We sell replacement parts for car engines and need an automatic belt tensioner, which presses a smooth pulley on the back of the accessory belt.
It must take up the belt's stretch without adjustment; a worn unit is replaced whole.

1. Volume: 100,000 a year.
2. Belt: six ribs, 21.4 mm wide. The pulley is at least 65 mm across and lets the belt wander 1 mm to either side.
3. Mounting: two engine bosses, 18 mm across, with faces in one plane. Seen from the engine, the first is at x 0, y 0 and the second at x 73.9, y 38.3 mm. M8 bolts enter from the belt's side. The belt's middle runs 41 mm in front of the boss faces.
4. Pulley centre in mid travel: x 90, y 0, within 2 mm. The belt pushes it towards +y. It must follow the belt over at least 25 mm in y.
5. Pressing force, damping aside: 400 to 600 N in mid travel, at least 300 N at the slack end. The unit must bear 700 N from the belt.
6. Damping: resists movement with 10 to 40% of the pressing force.
7. Play when new tilts the pulley by 0.5° at most.
8. Belt fitting: a 350 mm bar with a half-inch square draws the pulley back with at most 150 N by hand. The pulley then stays back with both hands free. The unit survives 120 N m against the end of travel.
9. Duty: belt speed to 40 m/s, 3,000 hours, -40 to 120 °C, road water and grit.
10. Mass: 1.1 kg at most.
11. Room: x -15 to 145 mm, y -65 to 65 mm, 35 mm behind the boss faces and 65 mm in front.

**Design reasoning**

**Where the pivot can go**

The belt pushes along y, so a swinging arm should lie along x in mid travel. A straight slide would also follow the belt, but it opens a 25 mm stroke to grit. A pivot only turns, and its joint can stay under a cup.

If the pivot's cup lies beside the pulley in the belt's plane, the arm must span the cup, the belt and the pulley: 33 + 5 + 38 = 76 mm. That puts the cup on top of the first engine boss, and 500 N then needs 38 N m. I therefore set the cup behind the belt, between the bosses, and let the belt run past the front of the pivot.

The bosses then settle the arm's length. At 50 mm the cup runs 2 mm into the first boss. At 35 mm it comes within 1 mm of the second. At 45 mm it clears the first by 3 mm. The pulley swings 38° and moves 29 mm in y. The price is an overhang: the belt pulls 21 mm in front of the pivot bush.

**A spring that stays soft over 38°**

The middle force asks for 500 N × 45 mm = 22.5 N m. A torsion spring round the pivot uses room that the cup needs anyway. I take 6.35 mm wire on a 50 mm mean diameter with about 5.1 coils, which gives 0.35 N m per degree. Wound up by 45° at assembly, it gives 16 N m at the slack end, 22 in the middle and 29 at the tight end.

Three coils would be stiffer, at 0.6 N m per degree. With the same middle torque they leave only about 260 N on the belt at the slack end, under the 300 N asked.

The wire's bending stress at the tight end is 32 × 29,000 / (π × 6.35³) = 1,150 MPa, or about 1,270 with the curvature factor. I accept up to 1,300 in oil-tempered chrome-silicon wire, peened after coiling. Wire of 5.5 mm would see about 1,770.

The coil winds tighter as the arm is drawn back, so it shrinks by 1 mm and moves away from the cup. The gap between coils falls from 0.95 to 0.8 mm.

**Friction that grows with the load**

An oil damper needs a sealed moving chamber from -40 to 120 °C. Dry friction needs only rubbing surfaces round the pivot. In mid travel the spring's upper leg pulls on the housing with 22.4 N m / 33 mm = 680 N. This pull presses the first coil on a plastic shoe, and the shoe's open sleeve on the arm's turning boss.

The shoe's place matters. The overhung belt load tries to push the back end of the bush the wrong way with 500 × 21 / 42 = 250 N. The shoe pushes back with 680 N, about 30° off the belt's line, which is still enough to keep the arm nearly upright.

The spring is also 16 mm longer free than fitted, and so presses the arm on a friction washer with about 400 N. At a friction of 0.15 the shoe gives 0.15 × 680 N × 18.5 mm = 1.9 N m and the washer 1.0. I estimate 2.8 for the bush. Together they make about 25% of the spring's torque.

Sleeve, bush and washer are heat-stabilised polyamide without glass, which would score the aluminium.

**One taper for the whole pivot**

The hollow spindle is cast with the housing and tapers by 1.5° a side. Bush and arm bore share that taper, so the spindle can stay as cast. The bush is slit and springs onto the spindle without play. All the running play, 0.15 mm, lies between bush and arm.

A 3 mm steel plate, keyed on the spindle's rounded hexagon, holds the washer and arm. Six staked teeth close the unit for good, which suits a part that is replaced whole.

**Stops, bar and parking rod**

A finger on the arm moves in a recess of the housing's rim, and the recess's two ends are the stops. At 120 N m the finger takes at most 120 / 0.034 = 3.5 kN on a root of about 18 × 6.6 mm, or 30 MPa in shear.

The half-inch square sits in a lug of the arm with 8 mm walls, 13.5 mm high. At the tight end a hole in a second lug comes in line with one in the housing, and a 6 mm rod parks the arm. That lug ends 2 mm behind the edge of a centred belt.

**Castings and sheet at 100,000 a year**

Housing and arm are pressure die cast in aluminium A380. They make up roughly 0.4 kg; in iron they would weigh about 1 kg and break the mass limit. Both are drawn along the pivot axis, so their cast walls have draft. The arm's spring slot opens towards the housing, so it needs no slide. On these two, only the ear seats, the arm's thrust face, the bearing spigot with its bolt hole and the pivot bore are machined.

The pulley is drawn from 2 mm steel, with a reverse-drawn hub for the bearing. A turned pulley would send most of its metal to chips. The front plate and dust shield are pressed steel. All three are zinc plated. The plastic pieces are injection moulded and the spring is formed on a wire machine.

**Bought parts and the pulley joint**

The bearing is a sealed 6203. An M10 × 1.25 flange bolt of class 10.9 clamps the dust shield, inner ring and arm against a small hexagon nut, which a pocket in the arm keeps from turning. Tightened to 40 N m, it clamps with about 40 / (0.2 × 0.010) = 20 kN.

**Closing the unit**

1. Press the bearing into the pulley and stake the hub.
2. Lay the housing open end up; add the sleeve, the bush and the spring.
3. Put the nut in the arm, since the housing's flange will partly cover its pocket. A fixture finger holds it.
4. Lower the arm onto the spring's leg. About 8 mm short of home, turn it 45° and press it down, with its finger behind the slack stop.
5. Add washer and plate, and stake the spindle.
6. Fit pulley, shield and bolt, then sweep the arm and record torque against angle.

**Check against the brief**

1. Volume: met; every process above suits 100,000 a year.
2. Pulley: met; 76 mm across, with a 24.7 mm flat that leaves at least 1.5 mm each side of the belt.
3. Mounting: met; two ears with 8.5 mm holes, belt middle 41 mm in front. The second bolt is reached only with the arm at its slack end.
4. Position and travel: met; x 90, y -0.4 in mid travel, 29 mm of movement.
5. Pressing force: met; about 500 N in the middle and 16 / 0.0424 = 377 N at the slack end. Bearing 700 N: to be tested on the beam and ears; the spindle's root sees 46 N m, or 27 MPa.
6. Damping: to be tested; estimated at 17 to 34% for a friction of 0.1 to 0.2.
7. Tilt: to be tested; the pivot's 0.15 mm over 42 mm gives 0.2°, and the ball bearing's own play adds to it.
8. Hand force: to be tested; about 37 N m with friction, or 95 to 120 N depending on where the bar points, since the square sits 41 mm off the pivot. Parking: met, with a 6 mm rod that the mechanic supplies. The 120 N m: to be tested, since the square's corners will yield locally; the pressure on them must be worked out first, and the lug made deeper or given a steel insert if the square would round off.
9. Speed and life: 40 m/s is 10,000 turns a minute. A 6203 with rubbing seals is usually listed to about 12,000 with its inner ring turning; here the outer ring turns, so the bearing's maker must confirm the speed. With a rating of about 9.5 kN, the bearing's basic life at 700 N is (9,500 / 700)³ = 2,500 million turns, or 4,100 hours: met by calculation. Still to be worked out: the spring's fatigue, and whether wet, hot polyamide swells by more than the pivot's play. Grease life at 120 °C, wear of the polyamide, water and grit: to be tested.
10. Mass: met; 0.91 kg.
11. Room: met; the unit keeps to x -9 to 129 and y -54 to 56 mm, 31.5 mm behind the boss faces and 58.5 in front.

The weakest joint is the nut's seat: 20 kN on 83 mm² is 240 MPa, above A380's tensile yield. That stays open: an ordinary nut, 17 mm across flats instead of 14, would bring it to about 120 MPa, so the pocket and the slim beam must widen to take one. The soft steel shield lies in the same clamped joint, so the clamp left after heat cycles must be measured. The 1 mm gap between the rims of arm and housing drains water but isn't a seal. Grit can also enter by the 12.4 mm wide window behind the spring's upper leg; a cap for it isn't in the model yet.

design.py (build123d, millimetres) builds the pieces and their assembly, and ends with product, the parts list, where each made piece names the folder of its shop programs. Its other words: bodies: what moves as one, the first standing still; joins: how the copies of a body hold; joints: a tree, each at 0 in the pose drawn; holds_by: the pair that keeps a setting, or hand, or load; stops: copies that meet at the end of a range; springs: their two ends; order: each copy with the way it comes from, and how far; show: about six seconds of the product at work; stands: false if it is held, hung or bolted down; mounted: what a wall, door or bench holds; set: formed after fitting; part_of: the larger machine; carries: the load of its use; yearly: how many are made in a year; spec: the ratings, loads, sizes and flows of such a product.

FILE: design.py
"""Automatic belt tensioner: a sprung, damped arm that presses a smooth pulley on the back of the belt."""
from math import acos, asin, copysign, degrees, radians, tan

from build123d import *


# Layout; heights are above the head of the pulley bolt
HOUSING_Z, ARM_Z, BEARING_Z, PULLEY_Z = 48.5, 33.5, 11, 2
REACH, ARM_ANGLE = 45, -19.5  # pivot to pulley, with the arm on its free stop
TRAVEL = 38  # free stop to load stop, where the lug's hole meets the parking ear's
HUB_LOAD = 700  # the belt's force on the pulley at the load stop, N
STOP_TORQUE = 120  # a long bar in the arm's square drive, leaned on at the load stop, N m

# Housing, z from its rim
CUP_R, CUP_H, BORE_D, BORE_DRAFT = 32.5, 41.5, 20.3, 1.3
BULGE_R, BULGE_SPAN = 38.6, (-163.5, -137)
CHANNEL_ANGLE, CHANNEL_W, WINDOW_R = -151, 12.4, (27, 36)  # takes the spring's upper leg
POCKET_R, POCKET_DEPTH, RIB_W = (17, 26.3), 4.5, 3.4
RIBS = (-113, -12, 25, 66, 99, 132, 165, 204)
DEEP_POCKET, DEEP_DEPTH = RIBS[4:6], 10.5
FLANGE_T, FLANGE_R = 10, 40.5
FAR_EAR = 53
EARS = ((45, 180), (48, FAR_EAR))  # radius and angle
EAR_R, EAR_HOLE_D, EAR_PAD = 8.3, 8.5, 3.5  # for M8 bolts
LOCK_R, LOCK_ANGLE, LOCK_EAR_R, LOCK_HOLE_D = 46, -48.5, 6.3, 7.5  # for a 6 mm parking rod
EAR_POCKET, EAR_FLOOR = ((11, -29), (11.5, -33.5), (28, -37), (32, -24.5), (24, -20)), 3
ROOM_R, ROOM_H, ROOM_DRAFT = 30.2, 34, 1.7  # spring room
RECESS_R, RECESS_H, STOP_DRAFT = 37.6, 7.7, 3  # its two ends are the stops
NECK_AF, NECK_CORNER, NECK_PLAY = 22.5, 3, 0.3  # spindle's tip
STAKE_D, STAKE_H, STAKE_SPAN = 25, 1.3, 30  # six teeth, staked over the front plate

# Arm, z from the underside of its cup
ARM_R, ARM_H, BEAM_Z, LUG_Z, WEB_T = 33, 14, 12, 9, 2.5
LUG_R, LUG_HOLE_D, LUG_DROP = 6.5, 8, 3.5  # the lug is kept short, to end above the belt's track
SLOT_ANGLE, SLOT_W, SLOT_END, CHEEKS_W = -82, 7.6, 38.4, 21  # the spring's black lower leg lies in this slot
PLATFORM_R, PLATFORM_Z, PLATFORM_EDGE, SKIRT_Z, BLEND = 25, -4.5, 1.2, -11.5, 1.5
BEAM = ((-30, -29), (-8.5, -14.8), (8, -7.5), (10.7, 3.2), (-10, 30), (-30, 30))  # from the pulley's axis
BEAM_POSTS, LUG_POSTS = ((10.5, -3.3), (0, 13)), ((-5.7, -39.3), (11.5, -38.2))  # ejector posts
GUSSET, GUSSET_R = ((-17, -17), (-30, -14), (-30, -10.5), (-17, -12)), 34  # from the platform's skirt up to the cup
POST_D, PIN_MARK = 4.6, 0.3
HEX_AF, HEX_TURN = 14.2, 15  # holds the M10 nut
BEAM_CORES = (((-14.5, -9), 3.8), ((-6.2, 15.2), 3.2))  # place and radius
NUT_Z, UNDER_Z, SKIRT_T, SHOULDER_D = -3.5, -7.2, 2.4, 23
DRIVE_R, DRIVE_ANGLE, DRIVE_AF, DRIVE_CORNER, DRIVE_WALL, DRIVE_H = 41, 90, 12.8, 0.9, 8, 13.5  # ISO 1174 1/2 inch square drive, to lever the arm back
HUB_R, BOSS_R, BOSS_DRAFT = 20.4, 19, 1
TRACK_Z, THRUST_Z, THRUST_R = 4, 4.3, 18.4  # seats of spring and friction washer
FINGER_R, FINGER_SPAN, FINGER_H = (30.4, 37), (-30, 1), 21.7  # stop finger

# Spring: a left-hand coil with two legs bent outward; 16 N m on the free stop, 22 at mid travel, 29 on the load stop
WIRE, COIL_R, COILS, LEG_BEND_R = 6.35, 25, 5, 9.5
UPPER_END, LOWER_END = WINDOW_R[1] - 1.6, SLOT_END - 1.4
PRELOAD = 45  # degrees wound up on the free stop
SQUEEZE = 16  # free length less fitted length: presses the arm on the friction washer with 400 N

# Pivot
SPINDLE_R, TAPER = 13, 1.5  # at the front plate; spindle, bush and bore share the casting's draft
BUSH_T, BUSH_FLANGE_R, BUSH_SLIT, PIVOT_PLAY, END_PLAY = 1.5, 18, 1.5, 0.15, 0.5
SPLINE_W, SPLINE_DEPTH, SPLINE_L, SPLINE_PLAY = 3, 1.2, 14, 0.08  # keys bush and friction washer to the spindle
PLATE_D, PLATE_T, WASHER_T = 35.8, 3, 1.5

# Damper: the pull of the upper leg presses the first coil on the sleeve's shoe, and the sleeve on the arm's boss
SLEEVE_T, SLEEVE_H, SLEEVE_FLANGE_R, SLEEVE_PLAY = 1.5, 16, 28.4, 0.4
SHOE_ANGLE, SHOE_SPAN, SHOE_H = CHANNEL_ANGLE + 90, 50, 9  # opposite the belt's load, so that it holds the arm upright
KEY_R, KEY_PLAY = 19.3, 0.5  # inside of the floor's projection; degrees to each end of the sleeve

# Pulley, for the back of a six-rib PK belt, 21.4 wide, on a flat of 24.7
PULLEY_D, PULLEY_W, SHEET, PULLEY_BEND, FLARE_H = 76, 28.5, 2, 1, 0.8
BEARING_BORE, BEARING_D, BEARING_W, RING_D = 17, 40, 12, 24.4  # sealed bearing 6203
DRAWN_HUB_D, SEAT_D, SEAT_CORNER, LIP_D, SPIGOT_D = 39.6, 39.97, 0.4, 34.5, 16.98  # seats for bearing 6203
SEAT_STAKE, SEAT_STAKE_SPAN = 0.8, 10  # six stakes hold the outer ring against the lip
SHIELD_D, SHIELD_T, SHIELD_DISH = 37, 1, 1.2
BOLT_D, BOLT_PITCH, BOLT_L, BOLT_HOLE_D, SPANNER, NUT_H = 10, 1.25, 30, 10.5, 14, 8  # M10 x 1.25, small hexagon
BOLT_FLANGE_D, BOLT_HEAD_H = 21, 10

BOTTOM = (Align.CENTER, Align.CENTER, Align.MIN)
CUT = Mode.SUBTRACT
UP, DOWN = (0, 0, 1), (0, 0, -1)


def polar(r, angle):
    return Vector(r, 0).rotate(Axis.Z, angle)


PULLEY_AT = polar(REACH, ARM_ANGLE)
LUG_ANGLE = LOCK_ANGLE - TRAVEL
LUG_AT = polar(LOCK_R, LUG_ANGLE)
DRIVE_AT = polar(DRIVE_R, DRIVE_ANGLE)
PLATE_Z = ARM_Z + THRUST_Z - WASHER_T - PLATE_T
NECK_Z = PLATE_Z - HOUSING_Z  # in the housing
FLOOR_Z = HOUSING_Z + ROOM_H
BOSS_H = FLOOR_Z - BUSH_T - END_PLAY - ARM_Z
BUSH_Z = ARM_Z + THRUST_Z + END_PLAY
BUSH_H = FLOOR_Z - BUSH_Z
SLEEVE_R = BOSS_R - (FLOOR_Z - ARM_Z - ARM_H) * tan(radians(BOSS_DRAFT)) + SLEEVE_PLAY / 2  # its bore at the floor
TIP_Z = NECK_Z - STAKE_H
FINGER_LOSS = degrees((HOUSING_Z - ARM_Z - BEAM_Z) * tan(radians(STOP_DRAFT)) / ARM_R)  # to draft, at the housing's rim
RECESS_SPAN = (FINGER_SPAN[0] + FINGER_LOSS, FINGER_SPAN[1] + TRAVEL - FINGER_LOSS)
SPIGOT_Z = BEARING_Z + 0.4 - ARM_Z  # in the arm; it ends short of the inner ring's face
SHOULDER_Z = BEARING_Z + BEARING_W - ARM_Z

# Each leg lies on the side of its channel or slot that the coil presses it against
UPPER_SIDE, LOWER_SIDE = (CHANNEL_W - WIRE) / 2 + 0.08, (SLOT_W - WIRE) / 2 - 0.36
UPPER_LEAD, LOWER_LEAD = (degrees(asin((LEG_BEND_R + side) / (COIL_R + LEG_BEND_R))) for side in (UPPER_SIDE, LOWER_SIDE))
UPPER_TIP = Vector(UPPER_END, UPPER_SIDE).rotate(Axis.Z, CHANNEL_ANGLE)
LOWER_TIP = Vector(LOWER_END, -LOWER_SIDE).rotate(Axis.Z, SLOT_ANGLE)
COIL_START = CHANNEL_ANGLE + UPPER_LEAD
COIL_ANGLE = COILS * 360 + SLOT_ANGLE - LOWER_LEAD - COIL_START
SPRING_Z = ARM_Z + TRACK_Z + WIRE / 2
SPRING_H = FLOOR_Z - SLEEVE_T - WIRE / 2 - SPRING_Z
PITCH = SPRING_H * 360 / COIL_ANGLE
KEY_SPAN = (DEEP_POCKET[0] - 4, DEEP_POCKET[1] + 4)  # the floor's projection carries the first coil and keys the sleeve
KEY_Z = ROOM_H - SLEEVE_T - PITCH * (KEY_SPAN[0] - COIL_START) / 360


def drafted(sketch, z0, z1, angle, edge=0):
    """The sketch at z0, drawn to z1 and narrowing by the draft angle; edge rounds the far end."""
    way = Vector(0, 0, z1 - z0)
    solids = []
    for face in sketch.faces():
        solid = Solid.extrude(face.moved(Pos(Z=z0)), way)
        solid = solid.draft(solid.faces().sort_by(Axis.Z)[1:-1], Plane((0, 0, z0), z_dir=way), angle)
        solids.append(solid.fillet(edge, solid.faces().sort_by(Axis((0, 0, 0), way))[-1].edges()) if edge else solid)
    return solids


def disc(r, *places):
    with BuildSketch() as sketch, Locations(*places or [(0, 0)]):
        Circle(r)
    return sketch.sketch


def sector(r0, r1, a0, a1, corner=0):
    with BuildSketch() as sketch:
        Polygon((0, 0), *(polar(2 * r1, a0 + (a1 - a0) * k / 4) for k in range(5)), align=None)
        Circle(r1, mode=Mode.INTERSECT)
        Circle(r0, mode=CUT)
        if corner:
            fillet(sketch.vertices(), corner)
    return sketch.sketch


def lobe(reach, angle, tip, r0, r1):
    """A round end of radius tip at reach, whose straight sides run to central circles of radius r0 and r1."""
    a0, a1 = angle - degrees(acos((r0 - tip) / reach)), angle + degrees(acos((r1 - tip) / reach))
    with BuildSketch() as sketch:
        with BuildLine():
            arc = CenterArc(polar(reach, angle), tip, a0, a1 - a0)
            Polyline(arc @ 1, polar(r1, a1), (0, 0), polar(r0, a0), arc @ 0)
        make_face()
    return sketch.sketch


def strip(r0, r1, width, angle):
    with BuildSketch() as sketch, Locations(polar((r0 + r1) / 2, angle)):
        Rectangle(r1 - r0, width, rotation=angle)
    return sketch.sketch


def neck(play=0):
    """The rounded hexagon that keys the front plate to the spindle."""
    with BuildSketch() as sketch:
        RegularPolygon((NECK_AF + play) / 2, 6, major_radius=False)
        fillet(sketch.vertices(), NECK_CORNER + play / 2)
    return sketch.sketch


def stakes(r0, r1, span):
    """Six sectors, one on each flat of the neck."""
    with BuildSketch() as sketch, PolarLocations(0, 6, 30):
        add(sector(r0, r1, -span / 2, span / 2))
    return sketch.sketch


def spindle_r(z):
    """The tapered spindle, z in the product."""
    return SPINDLE_R + (z - PLATE_Z - PLATE_T) * tan(radians(TAPER))


def bore_r(z):
    """The arm's pivot bore, z in the arm."""
    return spindle_r(ARM_Z + z) + BUSH_T + PIVOT_PLAY / 2


def spline(z, length, play=0):
    return drafted(strip(SPINDLE_R - SPLINE_DEPTH - play, SPINDLE_R + 1.3, SPLINE_W + 2 * play, 90), z, z + length, 1)


def turned_sheet(thickness, bend, *middle):
    """A round pressing from the middle line of its section, with this inner radius at each bend."""
    with BuildPart() as shell:
        with BuildSketch(Plane.XZ):
            with BuildLine():
                FilletPolyline(*middle, radius=bend + thickness / 2)
            trace(line_width=thickness)
        revolve(axis=Axis.Z)
    return shell.part


def at_height(part, z):
    return part.edges().filter_by_position(Axis.Z, z - 0.01, z + 0.01)


def nearest(part, z, *places):
    """The level edge at z that is nearest to each place."""
    return [at_height(part, z).sort_by_distance(Vector(place) + (0, 0, z))[0] for place in places]


def make_housing():
    """The spring cup with its ears and its hollow spindle, whose tip is staked over the front plate."""
    ears = [polar(*ear) for ear in EARS]
    lock = polar(LOCK_R, LOCK_ANGLE)
    with BuildSketch() as cup:
        Circle(CUP_R)
        with BuildLine():
            arc = CenterArc((0, 0), BULGE_R, BULGE_SPAN[0], BULGE_SPAN[1] - BULGE_SPAN[0])
            Polyline(arc @ 1, polar(CUP_R - 0.1, BULGE_SPAN[1] + 30), (0, 0), polar(CUP_R - 0.1, BULGE_SPAN[0] - 8), arc @ 0)
        make_face()
        add(disc(13, polar(CUP_R + 12.2, FAR_EAR)), mode=CUT)  # room for the engine's bolt boss
        fillet(cup.vertices(), 3)
    with BuildSketch() as flange:
        Circle(CUP_R)
        for reach, angle in EARS:
            add(lobe(reach, angle, EAR_R, CUP_R, CUP_R))
        add(lobe(LOCK_R, LOCK_ANGLE, LOCK_EAR_R, CUP_R, FLANGE_R))
        add(sector(CUP_R - 2, FLANGE_R, LOCK_ANGLE + degrees(acos((FLANGE_R - LOCK_EAR_R) / LOCK_R)), FAR_EAR))
        fillet(flange.vertices().sort_by_distance(polar(FLANGE_R, FAR_EAR - 23))[0], 15)
    with BuildSketch() as ear_pocket:
        Polygon(*EAR_POCKET, align=None)
        Circle(CUP_R + 0.6, mode=CUT)
        add(disc(LOCK_HOLE_D / 2 + 2.3, lock), mode=CUT)
        fillet(ear_pocket.vertices(), 1)
    with BuildSketch() as pockets:
        Circle(POCKET_R[1])
        Circle(POCKET_R[0], mode=CUT)
        for angle in RIBS:
            add(strip(0, CUP_R, RIB_W, angle), mode=CUT)
        add(strip(WINDOW_R[0] - RIB_W, CUP_R, CUP_R, CHANNEL_ANGLE), mode=CUT)
        fillet(pockets.vertices(), 1.6)
        deep_pocket = pockets.faces().sort_by_distance(polar(POCKET_R[0], sum(DEEP_POCKET) / 2))[0]
        add(deep_pocket, mode=CUT)
    with BuildSketch() as window:
        add(strip(WINDOW_R[0], BULGE_R, CHANNEL_W, CHANNEL_ANGLE))
        Circle(WINDOW_R[1], mode=Mode.INTERSECT)
        fillet(window.vertices(), 2)
    with BuildSketch() as room:
        Circle(ROOM_R)
        add(strip(0, BULGE_R, CHANNEL_W + 2, CHANNEL_ANGLE))
        Circle(WINDOW_R[1] + 1.1, mode=Mode.INTERSECT)
        fillet(room.vertices().sort_by_distance((0, 0))[-2:], 2.5)
        fillet(room.vertices().filter_by(lambda v: Vector(v).length < ROOM_R + 1), 3.2)
    with BuildPart() as deep_core:
        add(drafted(deep_pocket, CUP_H, CUP_H - DEEP_DEPTH, 3, 1))
        add(drafted(disc(KEY_R + 2.5), KEY_Z, CUP_H - POCKET_DEPTH, 3, 0.8), mode=CUT)  # a step over the arm's boss
    with BuildPart() as housing:
        # Cup and flange
        add(drafted(cup.sketch, CUP_H, 0, -1))
        add(drafted(flange.sketch, 0, FLANGE_T, 2, 0.8))
        fillet(nearest(housing, FLANGE_T, polar(CUP_R, 0), polar(CUP_R, 165), polar(CUP_R + 3, 192)), 1.2)
        add(drafted(disc(EAR_R - 0.2, *ears), 0, -EAR_PAD, 3, 0.6))
        # Spring room, spindle, the floor's projection and the stop recess
        add(drafted(room.sketch, 0, ROOM_H, ROOM_DRAFT, 0.8), mode=CUT)
        add(drafted(disc(SPINDLE_R), NECK_Z + PLATE_T, ROOM_H, -TAPER))
        fillet(nearest(housing, ROOM_H, (0, 0)), 0.8)
        add(drafted(sector(KEY_R, ROOM_R + 0.5, *KEY_SPAN, 1.5), ROOM_H, KEY_Z, 3, 0.8))
        add(drafted(sector(ROOM_R - 4, RECESS_R, *RECESS_SPAN, 1.5), 0, RECESS_H, STOP_DRAFT, 0.8), mode=CUT)
        add(spline(NECK_Z + PLATE_T, SPLINE_L + WASHER_T + 2 * END_PLAY, SPLINE_PLAY), mode=CUT)
        add(drafted(sector(CUP_R + 0.7, FLANGE_R - 1, FAR_EAR - 6, FAR_EAR + 19, 2), 0, RECESS_H, 4, 1), mode=CUT)
        add(drafted(neck(), NECK_Z + PLATE_T, NECK_Z, 1))
        extrude(Pos(Z=TIP_Z) * stakes(BORE_D / 4, STAKE_D / 2, STAKE_SPAN), STAKE_H, UP)
        # Bore, pockets and window in the back
        add(drafted(disc(BORE_D / 2), CUP_H, TIP_Z, BORE_DRAFT), mode=CUT)
        add(drafted(pockets.sketch, CUP_H, CUP_H - POCKET_DEPTH, 5, 1), mode=CUT)
        add(deep_core, mode=CUT)
        add(drafted(window.sketch, CUP_H, ROOM_H - 1, 3.5), mode=CUT)
        fillet(at_height(housing, CUP_H), 0.8)
        # The ears' pocket and cored holes
        add(drafted(ear_pocket.sketch, FLANGE_T + 1.5, EAR_FLOOR, 3, 0.5), mode=CUT)
        add(drafted(disc(LOCK_HOLE_D / 2, lock), FLANGE_T, 0, 2), mode=CUT)
        add(drafted(disc(EAR_HOLE_D / 2 + 0.5, *ears), FLANGE_T, FLANGE_T / 2, 3), mode=CUT)
        add(drafted(disc(EAR_HOLE_D / 2, *ears), FLANGE_T / 2, -EAR_PAD, -3), mode=CUT)
    return housing.part


def beam_cores():
    """Pockets that core the beam out from below, on both sides of a central rib."""
    back = ARM_ANGLE + 180
    low = [Pos(PULLEY_AT) * sector(SHOULDER_D / 2 + 1.2, PLATFORM_R - 3.6, *span, 2) for span in ((back - 43, back - 5), (back + 5, back + 58))]
    return [*(core for pocket in low for core in drafted(pocket, UNDER_Z, 0.5, 3, 1)),
            *(core for at, r in BEAM_CORES for core in drafted(disc(r, PULLEY_AT + at), UNDER_Z, BEAM_Z - 3, 2.5, 1))]

def make_arm():
    """A shallow cup with the pivot boss, the stop finger, the parking lug, the square drive and the beam that carries the pulley."""
    with BuildSketch() as beam:
        Polygon(*(PULLEY_AT + corner for corner in BEAM), align=None)
        fillet(beam.vertices(), 3)
        add(disc(POST_D / 2 + 0.5, *(PULLEY_AT + post for post in BEAM_POSTS)))
        offset(amount=BLEND + 0.3)
        offset(amount=-BLEND - 0.3)
    with BuildSketch() as lug:
        add(lobe(LOCK_R, LUG_ANGLE, LUG_R, LUG_R, LUG_R))
        add(disc(POST_D / 2 + 0.4, *LUG_POSTS))
        Polygon(*LUG_POSTS, (LUG_POSTS[1][0] + 1, -20), (LUG_POSTS[0][0] - 2, -20), align=None)
        offset(amount=BLEND)
        offset(amount=-BLEND)
    with BuildSketch() as track:
        Circle(ROOM_R)
        add(strip(0, SLOT_END, SLOT_W, SLOT_ANGLE))
        fillet(track.vertices().filter_by(lambda v: Vector(v).length < ROOM_R + 1), 3.4)
        fillet(track.vertices().sort_by_distance((0, 0))[-2:], 1.5)
        Circle(HUB_R, mode=CUT)
    with BuildSketch() as skirt, Locations(PULLEY_AT):
        Circle(PLATFORM_R - SKIRT_T)
        Circle(SHOULDER_D / 2, mode=CUT)
    with BuildSketch() as pocket, Locations(PULLEY_AT):
        RegularPolygon(HEX_AF / 2, 6, major_radius=False, rotation=HEX_TURN)
    with BuildSketch() as drive_lug:
        add(strip(0, DRIVE_R + DRIVE_AF / 2 + DRIVE_WALL, DRIVE_AF + 2 * DRIVE_WALL, DRIVE_ANGLE))
        Circle(ARM_R - 0.5)
        fillet(drive_lug.vertices().filter_by(lambda v: Vector(v).dot(polar(1, DRIVE_ANGLE)) > ARM_R / 2), DRIVE_WALL + 1)
    with BuildSketch() as drive, Locations(DRIVE_AT):
        RectangleRounded(DRIVE_AF, DRIVE_AF, DRIVE_CORNER, rotation=DRIVE_ANGLE)
    with BuildSketch() as rib:
        Polygon(*(PULLEY_AT + corner for corner in GUSSET), align=None)
    with BuildPart() as gusset:
        add(drafted(rib.sketch, 0, WEB_T - 0.5, 3) + drafted(rib.sketch, 0, SKIRT_Z, 2))
        with Locations(PULLEY_AT + (0, 0, SKIRT_Z + 0.5)):
            Cone(PLATFORM_R - 1, GUSSET_R, WEB_T - SKIRT_Z, align=BOTTOM, mode=Mode.INTERSECT)
    with BuildPart() as arm:
        # Beam on its round platform
        add(drafted(beam.sketch, PLATFORM_Z, BEAM_Z, 1.5))
        add(drafted(disc(2 * PLATFORM_R, PULLEY_AT), PLATFORM_Z, SKIRT_Z, 1))
        fillet(arm.faces().filter_by_position(Axis.Z, PLATFORM_Z - 0.01, PLATFORM_Z + 0.01)[0].inner_wires()[0].edges(), BLEND)
        with BuildPart(mode=Mode.INTERSECT):
            add(drafted(disc(PLATFORM_R, PULLEY_AT), 0, BEAM_Z + 1, 1.5) + drafted(disc(PLATFORM_R, PULLEY_AT), 0, SKIRT_Z, 2))
        fillet(at_height(arm, PLATFORM_Z).sort_by(SortBy.LENGTH)[-2:], PLATFORM_EDGE)
        fillet(at_height(arm, BEAM_Z) + at_height(arm, SKIRT_Z), 0.5)
        # Cup, webs, parking lug and the slot's cheeks
        add(drafted(disc(ARM_R), 0, ARM_H, 1.5))
        add(drafted(lobe(LOCK_R, LUG_ANGLE, LUG_R - 0.3, ARM_R - 0.3, ARM_R - 0.3), 0, WEB_T, 3, 0.8))
        add(drafted(lug.sketch, 0, LUG_Z, 2, 0.6))
        add(drafted(disc(LUG_R - 0.1, LUG_AT), 0, -LUG_DROP, 2, 0.6))
        add(drafted(strip(ROOM_R - 2, ARM_R + 0.3, CHEEKS_W, SLOT_ANGLE), 0, ARM_H, 1.5))
        fillet(nearest(arm, WEB_T, *LUG_POSTS), 1.2)
        fillet(nearest(arm, WEB_T, polar(ARM_R, LUG_ANGLE - 27)), 1.2)
        # Gusset, the square drive's lug, stop finger and ejector marks
        add(gusset)
        add(drafted(drive_lug.sketch, 0, DRIVE_H, 2, 0.8))
        add(drafted(sector(*FINGER_R, *FINGER_SPAN, 1.2), BEAM_Z, FINGER_H, STOP_DRAFT, 0.5))
        add(drafted(disc(POST_D / 2 - 0.5, *LUG_POSTS), LUG_Z, LUG_Z + PIN_MARK, 10))
        add(drafted(disc(POST_D / 2 - 0.5, *(PULLEY_AT + post for post in BEAM_POSTS)), BEAM_Z, BEAM_Z + PIN_MARK, 10))
        # Spring track with two pads under the last coil, and the pivot boss
        add(drafted(track.sketch, ARM_H, TRACK_Z, 3, 0.8), mode=CUT)
        for back in (120, 240):
            angle = COIL_START + COIL_ANGLE - back
            add(drafted(sector(HUB_R - 1, ROOM_R + 1, angle - 10, angle + 2, 1), TRACK_Z, TRACK_Z + PITCH * back / 360, 3, 0.8))
        add(drafted(disc(HUB_R), ARM_H, ARM_H + 6, 15))
        add(drafted(disc(BOSS_R), ARM_H, BOSS_H, BOSS_DRAFT, 0.8))
        # Underside: friction washer's seat, skirt and the spigot for bearing 6203
        add(drafted(disc(THRUST_R), THRUST_Z, 0, -4), mode=CUT)
        add(drafted(skirt.sketch, SKIRT_Z, UNDER_Z, 5, 0.8), mode=CUT)
        add(drafted(disc(SHOULDER_D / 2 + 1, PULLEY_AT), SKIRT_Z, SHOULDER_Z, 5), mode=CUT)
        add(beam_cores(), mode=CUT)
        with Locations(PULLEY_AT + (0, 0, SPIGOT_Z)):
            Cylinder(SPIGOT_D / 2, SHOULDER_Z - SPIGOT_Z, align=BOTTOM)
            Cylinder(BOLT_HOLE_D / 2, NUT_Z - SPIGOT_Z, align=BOTTOM, mode=CUT)
        # Nut pocket, square drive, parking hole and pivot bore
        add(drafted(pocket.sketch, NUT_Z, BEAM_Z, -1), mode=CUT)
        add(drafted(drive.sketch, DRIVE_H / 2, 0, -1) + drafted(drive.sketch, DRIVE_H / 2, DRIVE_H, -1), mode=CUT)
        add(drafted(disc(LUG_HOLE_D / 2, LUG_AT), LUG_Z, -LUG_DROP, 2), mode=CUT)
        fillet(nearest(arm, LUG_Z, LUG_AT), 0.5)
        add(drafted(disc(bore_r(0)), 0, BOSS_H, -TAPER), mode=CUT)
    return arm.part


def make_spring():
    """z from the middle of the lower leg."""
    with BuildPart() as spring:
        top = Plane(polar(COIL_R, COIL_START) + (0, 0, SPRING_H), z_dir=polar(1, COIL_START + 90))
        with BuildLine() as coil:
            add(Edge.make_helix(PITCH, SPRING_H, COIL_R, lefthand=True).rotate(Axis.Z, COIL_START + COIL_ANGLE))
        with BuildSketch(top):
            Circle(WIRE / 2)
        sweep(path=coil.line, is_frenet=True)
        for angle, lead, end, z in ((CHANNEL_ANGLE, UPPER_LEAD, UPPER_END, SPRING_H), (SLOT_ANGLE, -LOWER_LEAD, LOWER_END, 0)):
            centre = polar(COIL_R + LEG_BEND_R, angle + lead) + (0, 0, z)
            with BuildLine() as leg:
                bend = CenterArc(centre, LEG_BEND_R, angle + lead + 180, copysign(90, lead) - lead)
                PolarLine(bend @ 1, end - centre.dot(polar(1, angle)), angle)
            with BuildSketch(Plane(leg.line @ 0, z_dir=leg.line % 0)):
                Circle(WIRE / 2)
            sweep(path=leg.line)
    return spring.part


def ring(outside, inside, height):
    with BuildPart() as part:
        Cylinder(outside / 2, height, align=BOTTOM)
        Hole(inside / 2)
    return part.part


def bush_slit():
    return drafted(strip(SPINDLE_R - 2, BUSH_FLANGE_R + 1, BUSH_SLIT, -90), 0, BUSH_H, -0.5)


def make_bush():
    """Keyed to the spindle and slit, so that it springs onto it; the arm turns on its outside."""
    with BuildPart() as bush:
        add(drafted(disc(spindle_r(BUSH_Z) + BUSH_T), 0, BUSH_H, -TAPER))
        add(drafted(disc(BUSH_FLANGE_R), BUSH_H, BUSH_H - BUSH_T, 1))
        add(drafted(disc(spindle_r(BUSH_Z)), 0, BUSH_H, -TAPER), mode=CUT)
        chamfer(nearest(bush, BUSH_H, (0, 0)), 0.6)
        add(bush_slit(), mode=CUT)
        add(spline(0, SPLINE_L))
    return bush.part


def make_friction_washer():
    """Keyed to the spindle, so that it rubs on the arm and not on the plate's zinc."""
    with BuildPart() as washer:
        add(ring(PLATE_D, 2 * SPINDLE_R + 0.4, WASHER_T))
        add(spline(0, WASHER_T))
    return washer.part


def make_sleeve():
    """The damper, open where the floor's projection keys it, so that the coil can press it on the boss; z from the housing's floor."""
    seat = COIL_START + 115
    pressed = polar(SLEEVE_PLAY / 2, SHOE_ANGLE + 180)  # all its play lies opposite the shoe
    with BuildPart() as sleeve:
        add(drafted(disc(SLEEVE_R + SLEEVE_T + 0.2, pressed), 0, -SLEEVE_H, 0.5))
        add(drafted(sector(SLEEVE_R - 1, COIL_R - WIRE / 2 + 0.05, SHOE_ANGLE - SHOE_SPAN / 2, SHOE_ANGLE + SHOE_SPAN / 2), 0, -SHOE_H, 0.5))
        add(drafted(disc(SLEEVE_FLANGE_R), 0, -SLEEVE_T, 1))
        # A pad over the first coil, between the leg and the floor's projection
        add(drafted(sector(SLEEVE_R + 0.5, COIL_R + 2, seat, seat + 6), 0, -SLEEVE_T - PITCH * (seat - COIL_START) / 360, 3))
        add(drafted(disc(SLEEVE_R, pressed), 0, -SLEEVE_H, -BOSS_DRAFT), mode=CUT)
        add(drafted(sector(SPINDLE_R, ROOM_R, KEY_SPAN[0] - KEY_PLAY, KEY_SPAN[1] + KEY_PLAY), 0, -SLEEVE_H, -1), mode=CUT)
    return sleeve.part


def make_front_plate():
    with BuildPart() as plate:
        Cylinder(PLATE_D / 2, PLATE_T, align=BOTTOM)
        extrude(neck(NECK_PLAY), PLATE_T, mode=CUT)
    return plate.part


def pulley_shell(hole_d, flange_d):
    """The drawn cup with its reverse-drawn hub, before the rim is trimmed."""
    hub, belt, lip = DRAWN_HUB_D / 2, PULLEY_D / 2, BEARING_Z + BEARING_W - 0.1 - PULLEY_Z
    half, flange = SHEET / 2, PULLEY_W - FLARE_H + PULLEY_BEND
    return turned_sheet(SHEET, PULLEY_BEND, (hole_d / 2, lip + half), (hub + half, lip + half), (hub + half, half), (belt - half, half),
                        (belt - half, flange + half), (flange_d / 2, flange + half))


def pulley_blank():
    """A cam die trims the rim level from the side, part of the way round the flange's bend, which leaves a slight flare."""
    with BuildPart() as seat:
        Cylinder(SEAT_D / 2, BEARING_Z + BEARING_W - PULLEY_Z, align=BOTTOM)
        fillet(seat.edges().sort_by(Axis.Z)[-1], SEAT_CORNER)
    with BuildPart() as pulley:
        add(pulley_shell(LIP_D, PULLEY_D + 10))
        split(bisect_by=Plane.XY.offset(PULLEY_W), keep=Keep.BOTTOM)
        add(seat, mode=CUT)
    return pulley.part


def make_pulley():
    with BuildPart() as pulley:
        add(pulley_blank())
        extrude(Pos(Z=BEARING_Z - PULLEY_Z) * stakes(SEAT_D / 2 - SEAT_STAKE, SEAT_D / 2 + SHEET / 2, SEAT_STAKE_SPAN), SEAT_STAKE, DOWN)
    return pulley.part


def shield_shell(hole_d, d):
    high, low = SHIELD_T / 2, SHIELD_T / 2 - SHIELD_DISH
    return turned_sheet(SHIELD_T, 2 * SHIELD_T, (hole_d / 2, high), (RING_D / 2, high), (RING_D / 2 + 2 * SHIELD_DISH, low), (d / 2, low))


def make_dust_shield():
    """Clamped on the inner ring and dished clear of the seal; z from the bolt's flange."""
    return shield_shell(BOLT_HOLE_D, SHIELD_D)


def make_inner_ring():
    return ring(RING_D, BEARING_BORE, BEARING_W)


def make_outer_ring():
    with BuildPart() as outer:
        add(ring(BEARING_D, RING_D + 0.5, BEARING_W))
        chamfer(outer.edges().filter_by(GeomType.CIRCLE).group_by(SortBy.RADIUS)[-1], 0.3)
    return outer.part


def make_bolt():
    """JIS B1189 flange bolt, z from the bearing face."""
    with BuildPart() as bolt:
        Cylinder(BOLT_D / 2, BOLT_L, align=BOTTOM)
        chamfer(at_height(bolt, BOLT_L), 0.7)
        add(drafted(disc(BOLT_FLANGE_D / 2), 0, -2, 20))
        with BuildSketch():
            RegularPolygon(SPANNER / 2, 6, major_radius=False)
        extrude(amount=-BOLT_HEAD_H)
    return bolt.part


def make_nut():
    """JIS B1181 small hexagon nut, type 1: flat on its bearing side."""
    with BuildPart() as nut:
        Cylinder(SPANNER / 2 + 1.2, NUT_H, align=BOTTOM)
        chamfer(at_height(nut, NUT_H), 0.8)
        with BuildSketch():
            RegularPolygon(SPANNER / 2, 6, major_radius=False)
        extrude(amount=NUT_H, mode=Mode.INTERSECT)
        Hole(BOLT_D / 2)
    return nut.part


def on_pulley_axis(z):
    return PULLEY_AT + (0, 0, z)


if __name__ == "__main__":
    assembly = Compound(children=[
        Location((0, 0, HOUSING_Z)) * make_housing(),  # Housing-1
        Location((0, 0, FLOOR_Z)) * make_sleeve(),  # Spring sleeve-1
        Location((0, 0, SPRING_Z)) * make_spring(),  # Torsion spring-1
        Location((0, 0, ARM_Z)) * make_arm(),  # Arm-1
        Location((0, 0, BUSH_Z)) * make_bush(),  # Pivot bush-1
        Location((0, 0, PLATE_Z + PLATE_T)) * make_friction_washer(),  # Friction washer-1
        Location((0, 0, PLATE_Z)) * make_front_plate(),  # Front plate-1
        Location(on_pulley_axis(PULLEY_Z)) * make_pulley(),  # Pulley-1
        Location(on_pulley_axis(BEARING_Z)) * make_inner_ring(),  # Bearing inner ring-1
        Location(on_pulley_axis(BEARING_Z)) * make_outer_ring(),  # Bearing outer ring-1
        Location(on_pulley_axis(BEARING_Z - SHIELD_T)) * make_dust_shield(),  # Dust shield-1
        Location(on_pulley_axis(BEARING_Z - SHIELD_T)) * make_bolt(),  # Pulley bolt-1
        Location(on_pulley_axis(ARM_Z + NUT_Z), (0, 0, HEX_TURN)) * make_nut(),  # Pulley nut-1
    ])

product = {
    "name": "Automatic belt tensioner",
    "yearly": 100000,
    "pieces": {
        "Housing": {"folder": "housing", "material": "aluminium A380", "finish": "aluminium", "set": True},
        "Arm": {"folder": "arm", "material": "aluminium A380", "finish": "aluminium"},
        # Oil-tempered chrome-silicon wire, stress relieved and shot peened after coiling
        "Torsion spring": {"folder": "spring", "material": "spring steel", "finish": "black paint"},
        # The three rubbing pieces are heat-stabilised polyamide without glass, which would score the aluminium
        "Spring sleeve": {"folder": "sleeve", "material": "PA6", "finish": "#e6dfb4 plastic"},
        "Pivot bush": {"folder": "bush", "material": "PA6", "finish": "#e6dfb4 plastic"},
        "Friction washer": {"folder": "friction_washer", "material": "PA6", "finish": "#e6dfb4 plastic"},
        "Front plate": {"folder": "front_plate", "material": "steel DC01", "finish": "zinc steel"},
        "Pulley": {"folder": "pulley", "material": "steel DC01", "finish": "zinc steel", "set": True},
        "Dust shield": {"folder": "dust_shield", "material": "steel DC01", "finish": "zinc steel"},
        # One 6203-2RS C3, greased for life; its balls and seals are not drawn
        "Bearing inner ring": {"bought": "BEARING 6203"},
        "Bearing outer ring": {"bought": "BEARING 6203"},
        "Pulley bolt": {"bought": "flange bolt JIS B1189 M10x1.25x30, class 10.9, with locking patch", "material": "steel", "finish": "brass", "grams": 32,
                        "threads": [{"male": True, "d": BOLT_D, "pitch": BOLT_PITCH, "from": [0, 0, 2], "to": [0, 0, BOLT_L]}]},
        "Pulley nut": {"bought": "small hexagon nut JIS B1181 M10x1.25, class 10", "material": "steel", "finish": "brass", "grams": 7,
                       "threads": [{"male": False, "d": BOLT_D, "pitch": BOLT_PITCH, "from": [0, 0, 0], "to": [0, 0, NUT_H]}]},
    },
    "bodies": {
        "housing": ["Housing-1", "Spring sleeve-1", "Pivot bush-1", "Torsion spring-1", "Friction washer-1", "Front plate-1"],
        "arm": ["Arm-1", "Bearing inner ring-1", "Dust shield-1", "Pulley bolt-1", "Pulley nut-1"],
        "pulley": ["Pulley-1", "Bearing outer ring-1"],
    },
    "joins": [["Housing-1", "Front plate-1", "stake"], ["Bearing outer ring-1", "Pulley-1", "press"], ["Pulley-1", "Bearing outer ring-1", "stake"]],
    "joints": [
        # The belt holds the arm against the spring; to fit a belt, a bar in the square drive moves it and a rod parks it
        {"name": "swing", "type": "hinge", "on": "housing", "moves": "arm", "at": [0, 0, HOUSING_Z], "axis": UP, "range": [0, TRAVEL], "holds_by": "load"},
        {"name": "spin", "type": "hinge", "on": "arm", "moves": "pulley", "at": on_pulley_axis(BEARING_Z + BEARING_W / 2), "axis": UP},
    ],
    "stops": [{"joint": "swing", "at": end, "between": ["Arm-1", "Housing-1"]} for end in (0, TRAVEL)],
    "springs": [{"copy": "Torsion spring-1", "from": ["housing", UPPER_TIP + (0, 0, SPRING_Z + SPRING_H)], "to": ["arm", LOWER_TIP + (0, 0, SPRING_Z)]}],
    "order": [
        # The housing lies open end up, so that sleeve and bush go onto their keys in plain sight
        {"put": ["Housing-1"]},
        {"put": ["Spring sleeve-1"], "from": DOWN, "travel": 55},
        {"put": ["Pivot bush-1"], "from": DOWN, "travel": 55},
        {"put": ["Torsion spring-1"], "from": DOWN, "travel": 55},
        {"group": "arm", "steps": [{"put": ["Arm-1"]}, {"put": ["Pulley nut-1"], "from": UP, "travel": 30}]},
        # 8 mm short of home the arm is turned by PRELOAD to wind the spring, and then pressed in, its finger behind the free stop
        {"put": ["@arm"], "from": DOWN, "travel": 55},
        {"put": ["Friction washer-1"], "from": DOWN, "travel": 30},
        {"put": ["Front plate-1"], "from": DOWN, "travel": 30},
        {"group": "pulley", "steps": [{"put": ["Pulley-1"]}, {"put": ["Bearing inner ring-1", "Bearing outer ring-1"], "from": DOWN, "travel": 25}]},
        {"put": ["@pulley"], "from": DOWN, "travel": 30},
        {"put": ["Dust shield-1"], "from": DOWN, "travel": 15},
        {"put": ["Pulley bolt-1"], "from": DOWN, "travel": 40},
    ],
    "show": [
        {"move": {"swing": TRAVEL}, "seconds": 1.5},
        {"move": {"swing": TRAVEL / 2}, "seconds": 1},
        {"move": {"spin": 720, "swing": TRAVEL / 2 + 4}, "seconds": 1.2, "steady": True},
        {"move": {"spin": 1440, "swing": TRAVEL / 2 - 4}, "seconds": 1.2, "steady": True},
        {"move": {"swing": 0}, "seconds": 1},
    ],
    "carries": [{"on": ["Pulley-1"], "newtons": HUB_LOAD, "way": polar(1, ARM_ANGLE + 90)}],
    "spec": {"loads": [{"on": "Pulley-1", "newtons": HUB_LOAD, "way": polar(1, ARM_ANGLE + 90)}, {"joint": "swing", "newton_metres": STOP_TORQUE}]},
    "stands": False,
    "mounted": ["Housing-1"],
    "part_of": "car engine's accessory belt drive",
}
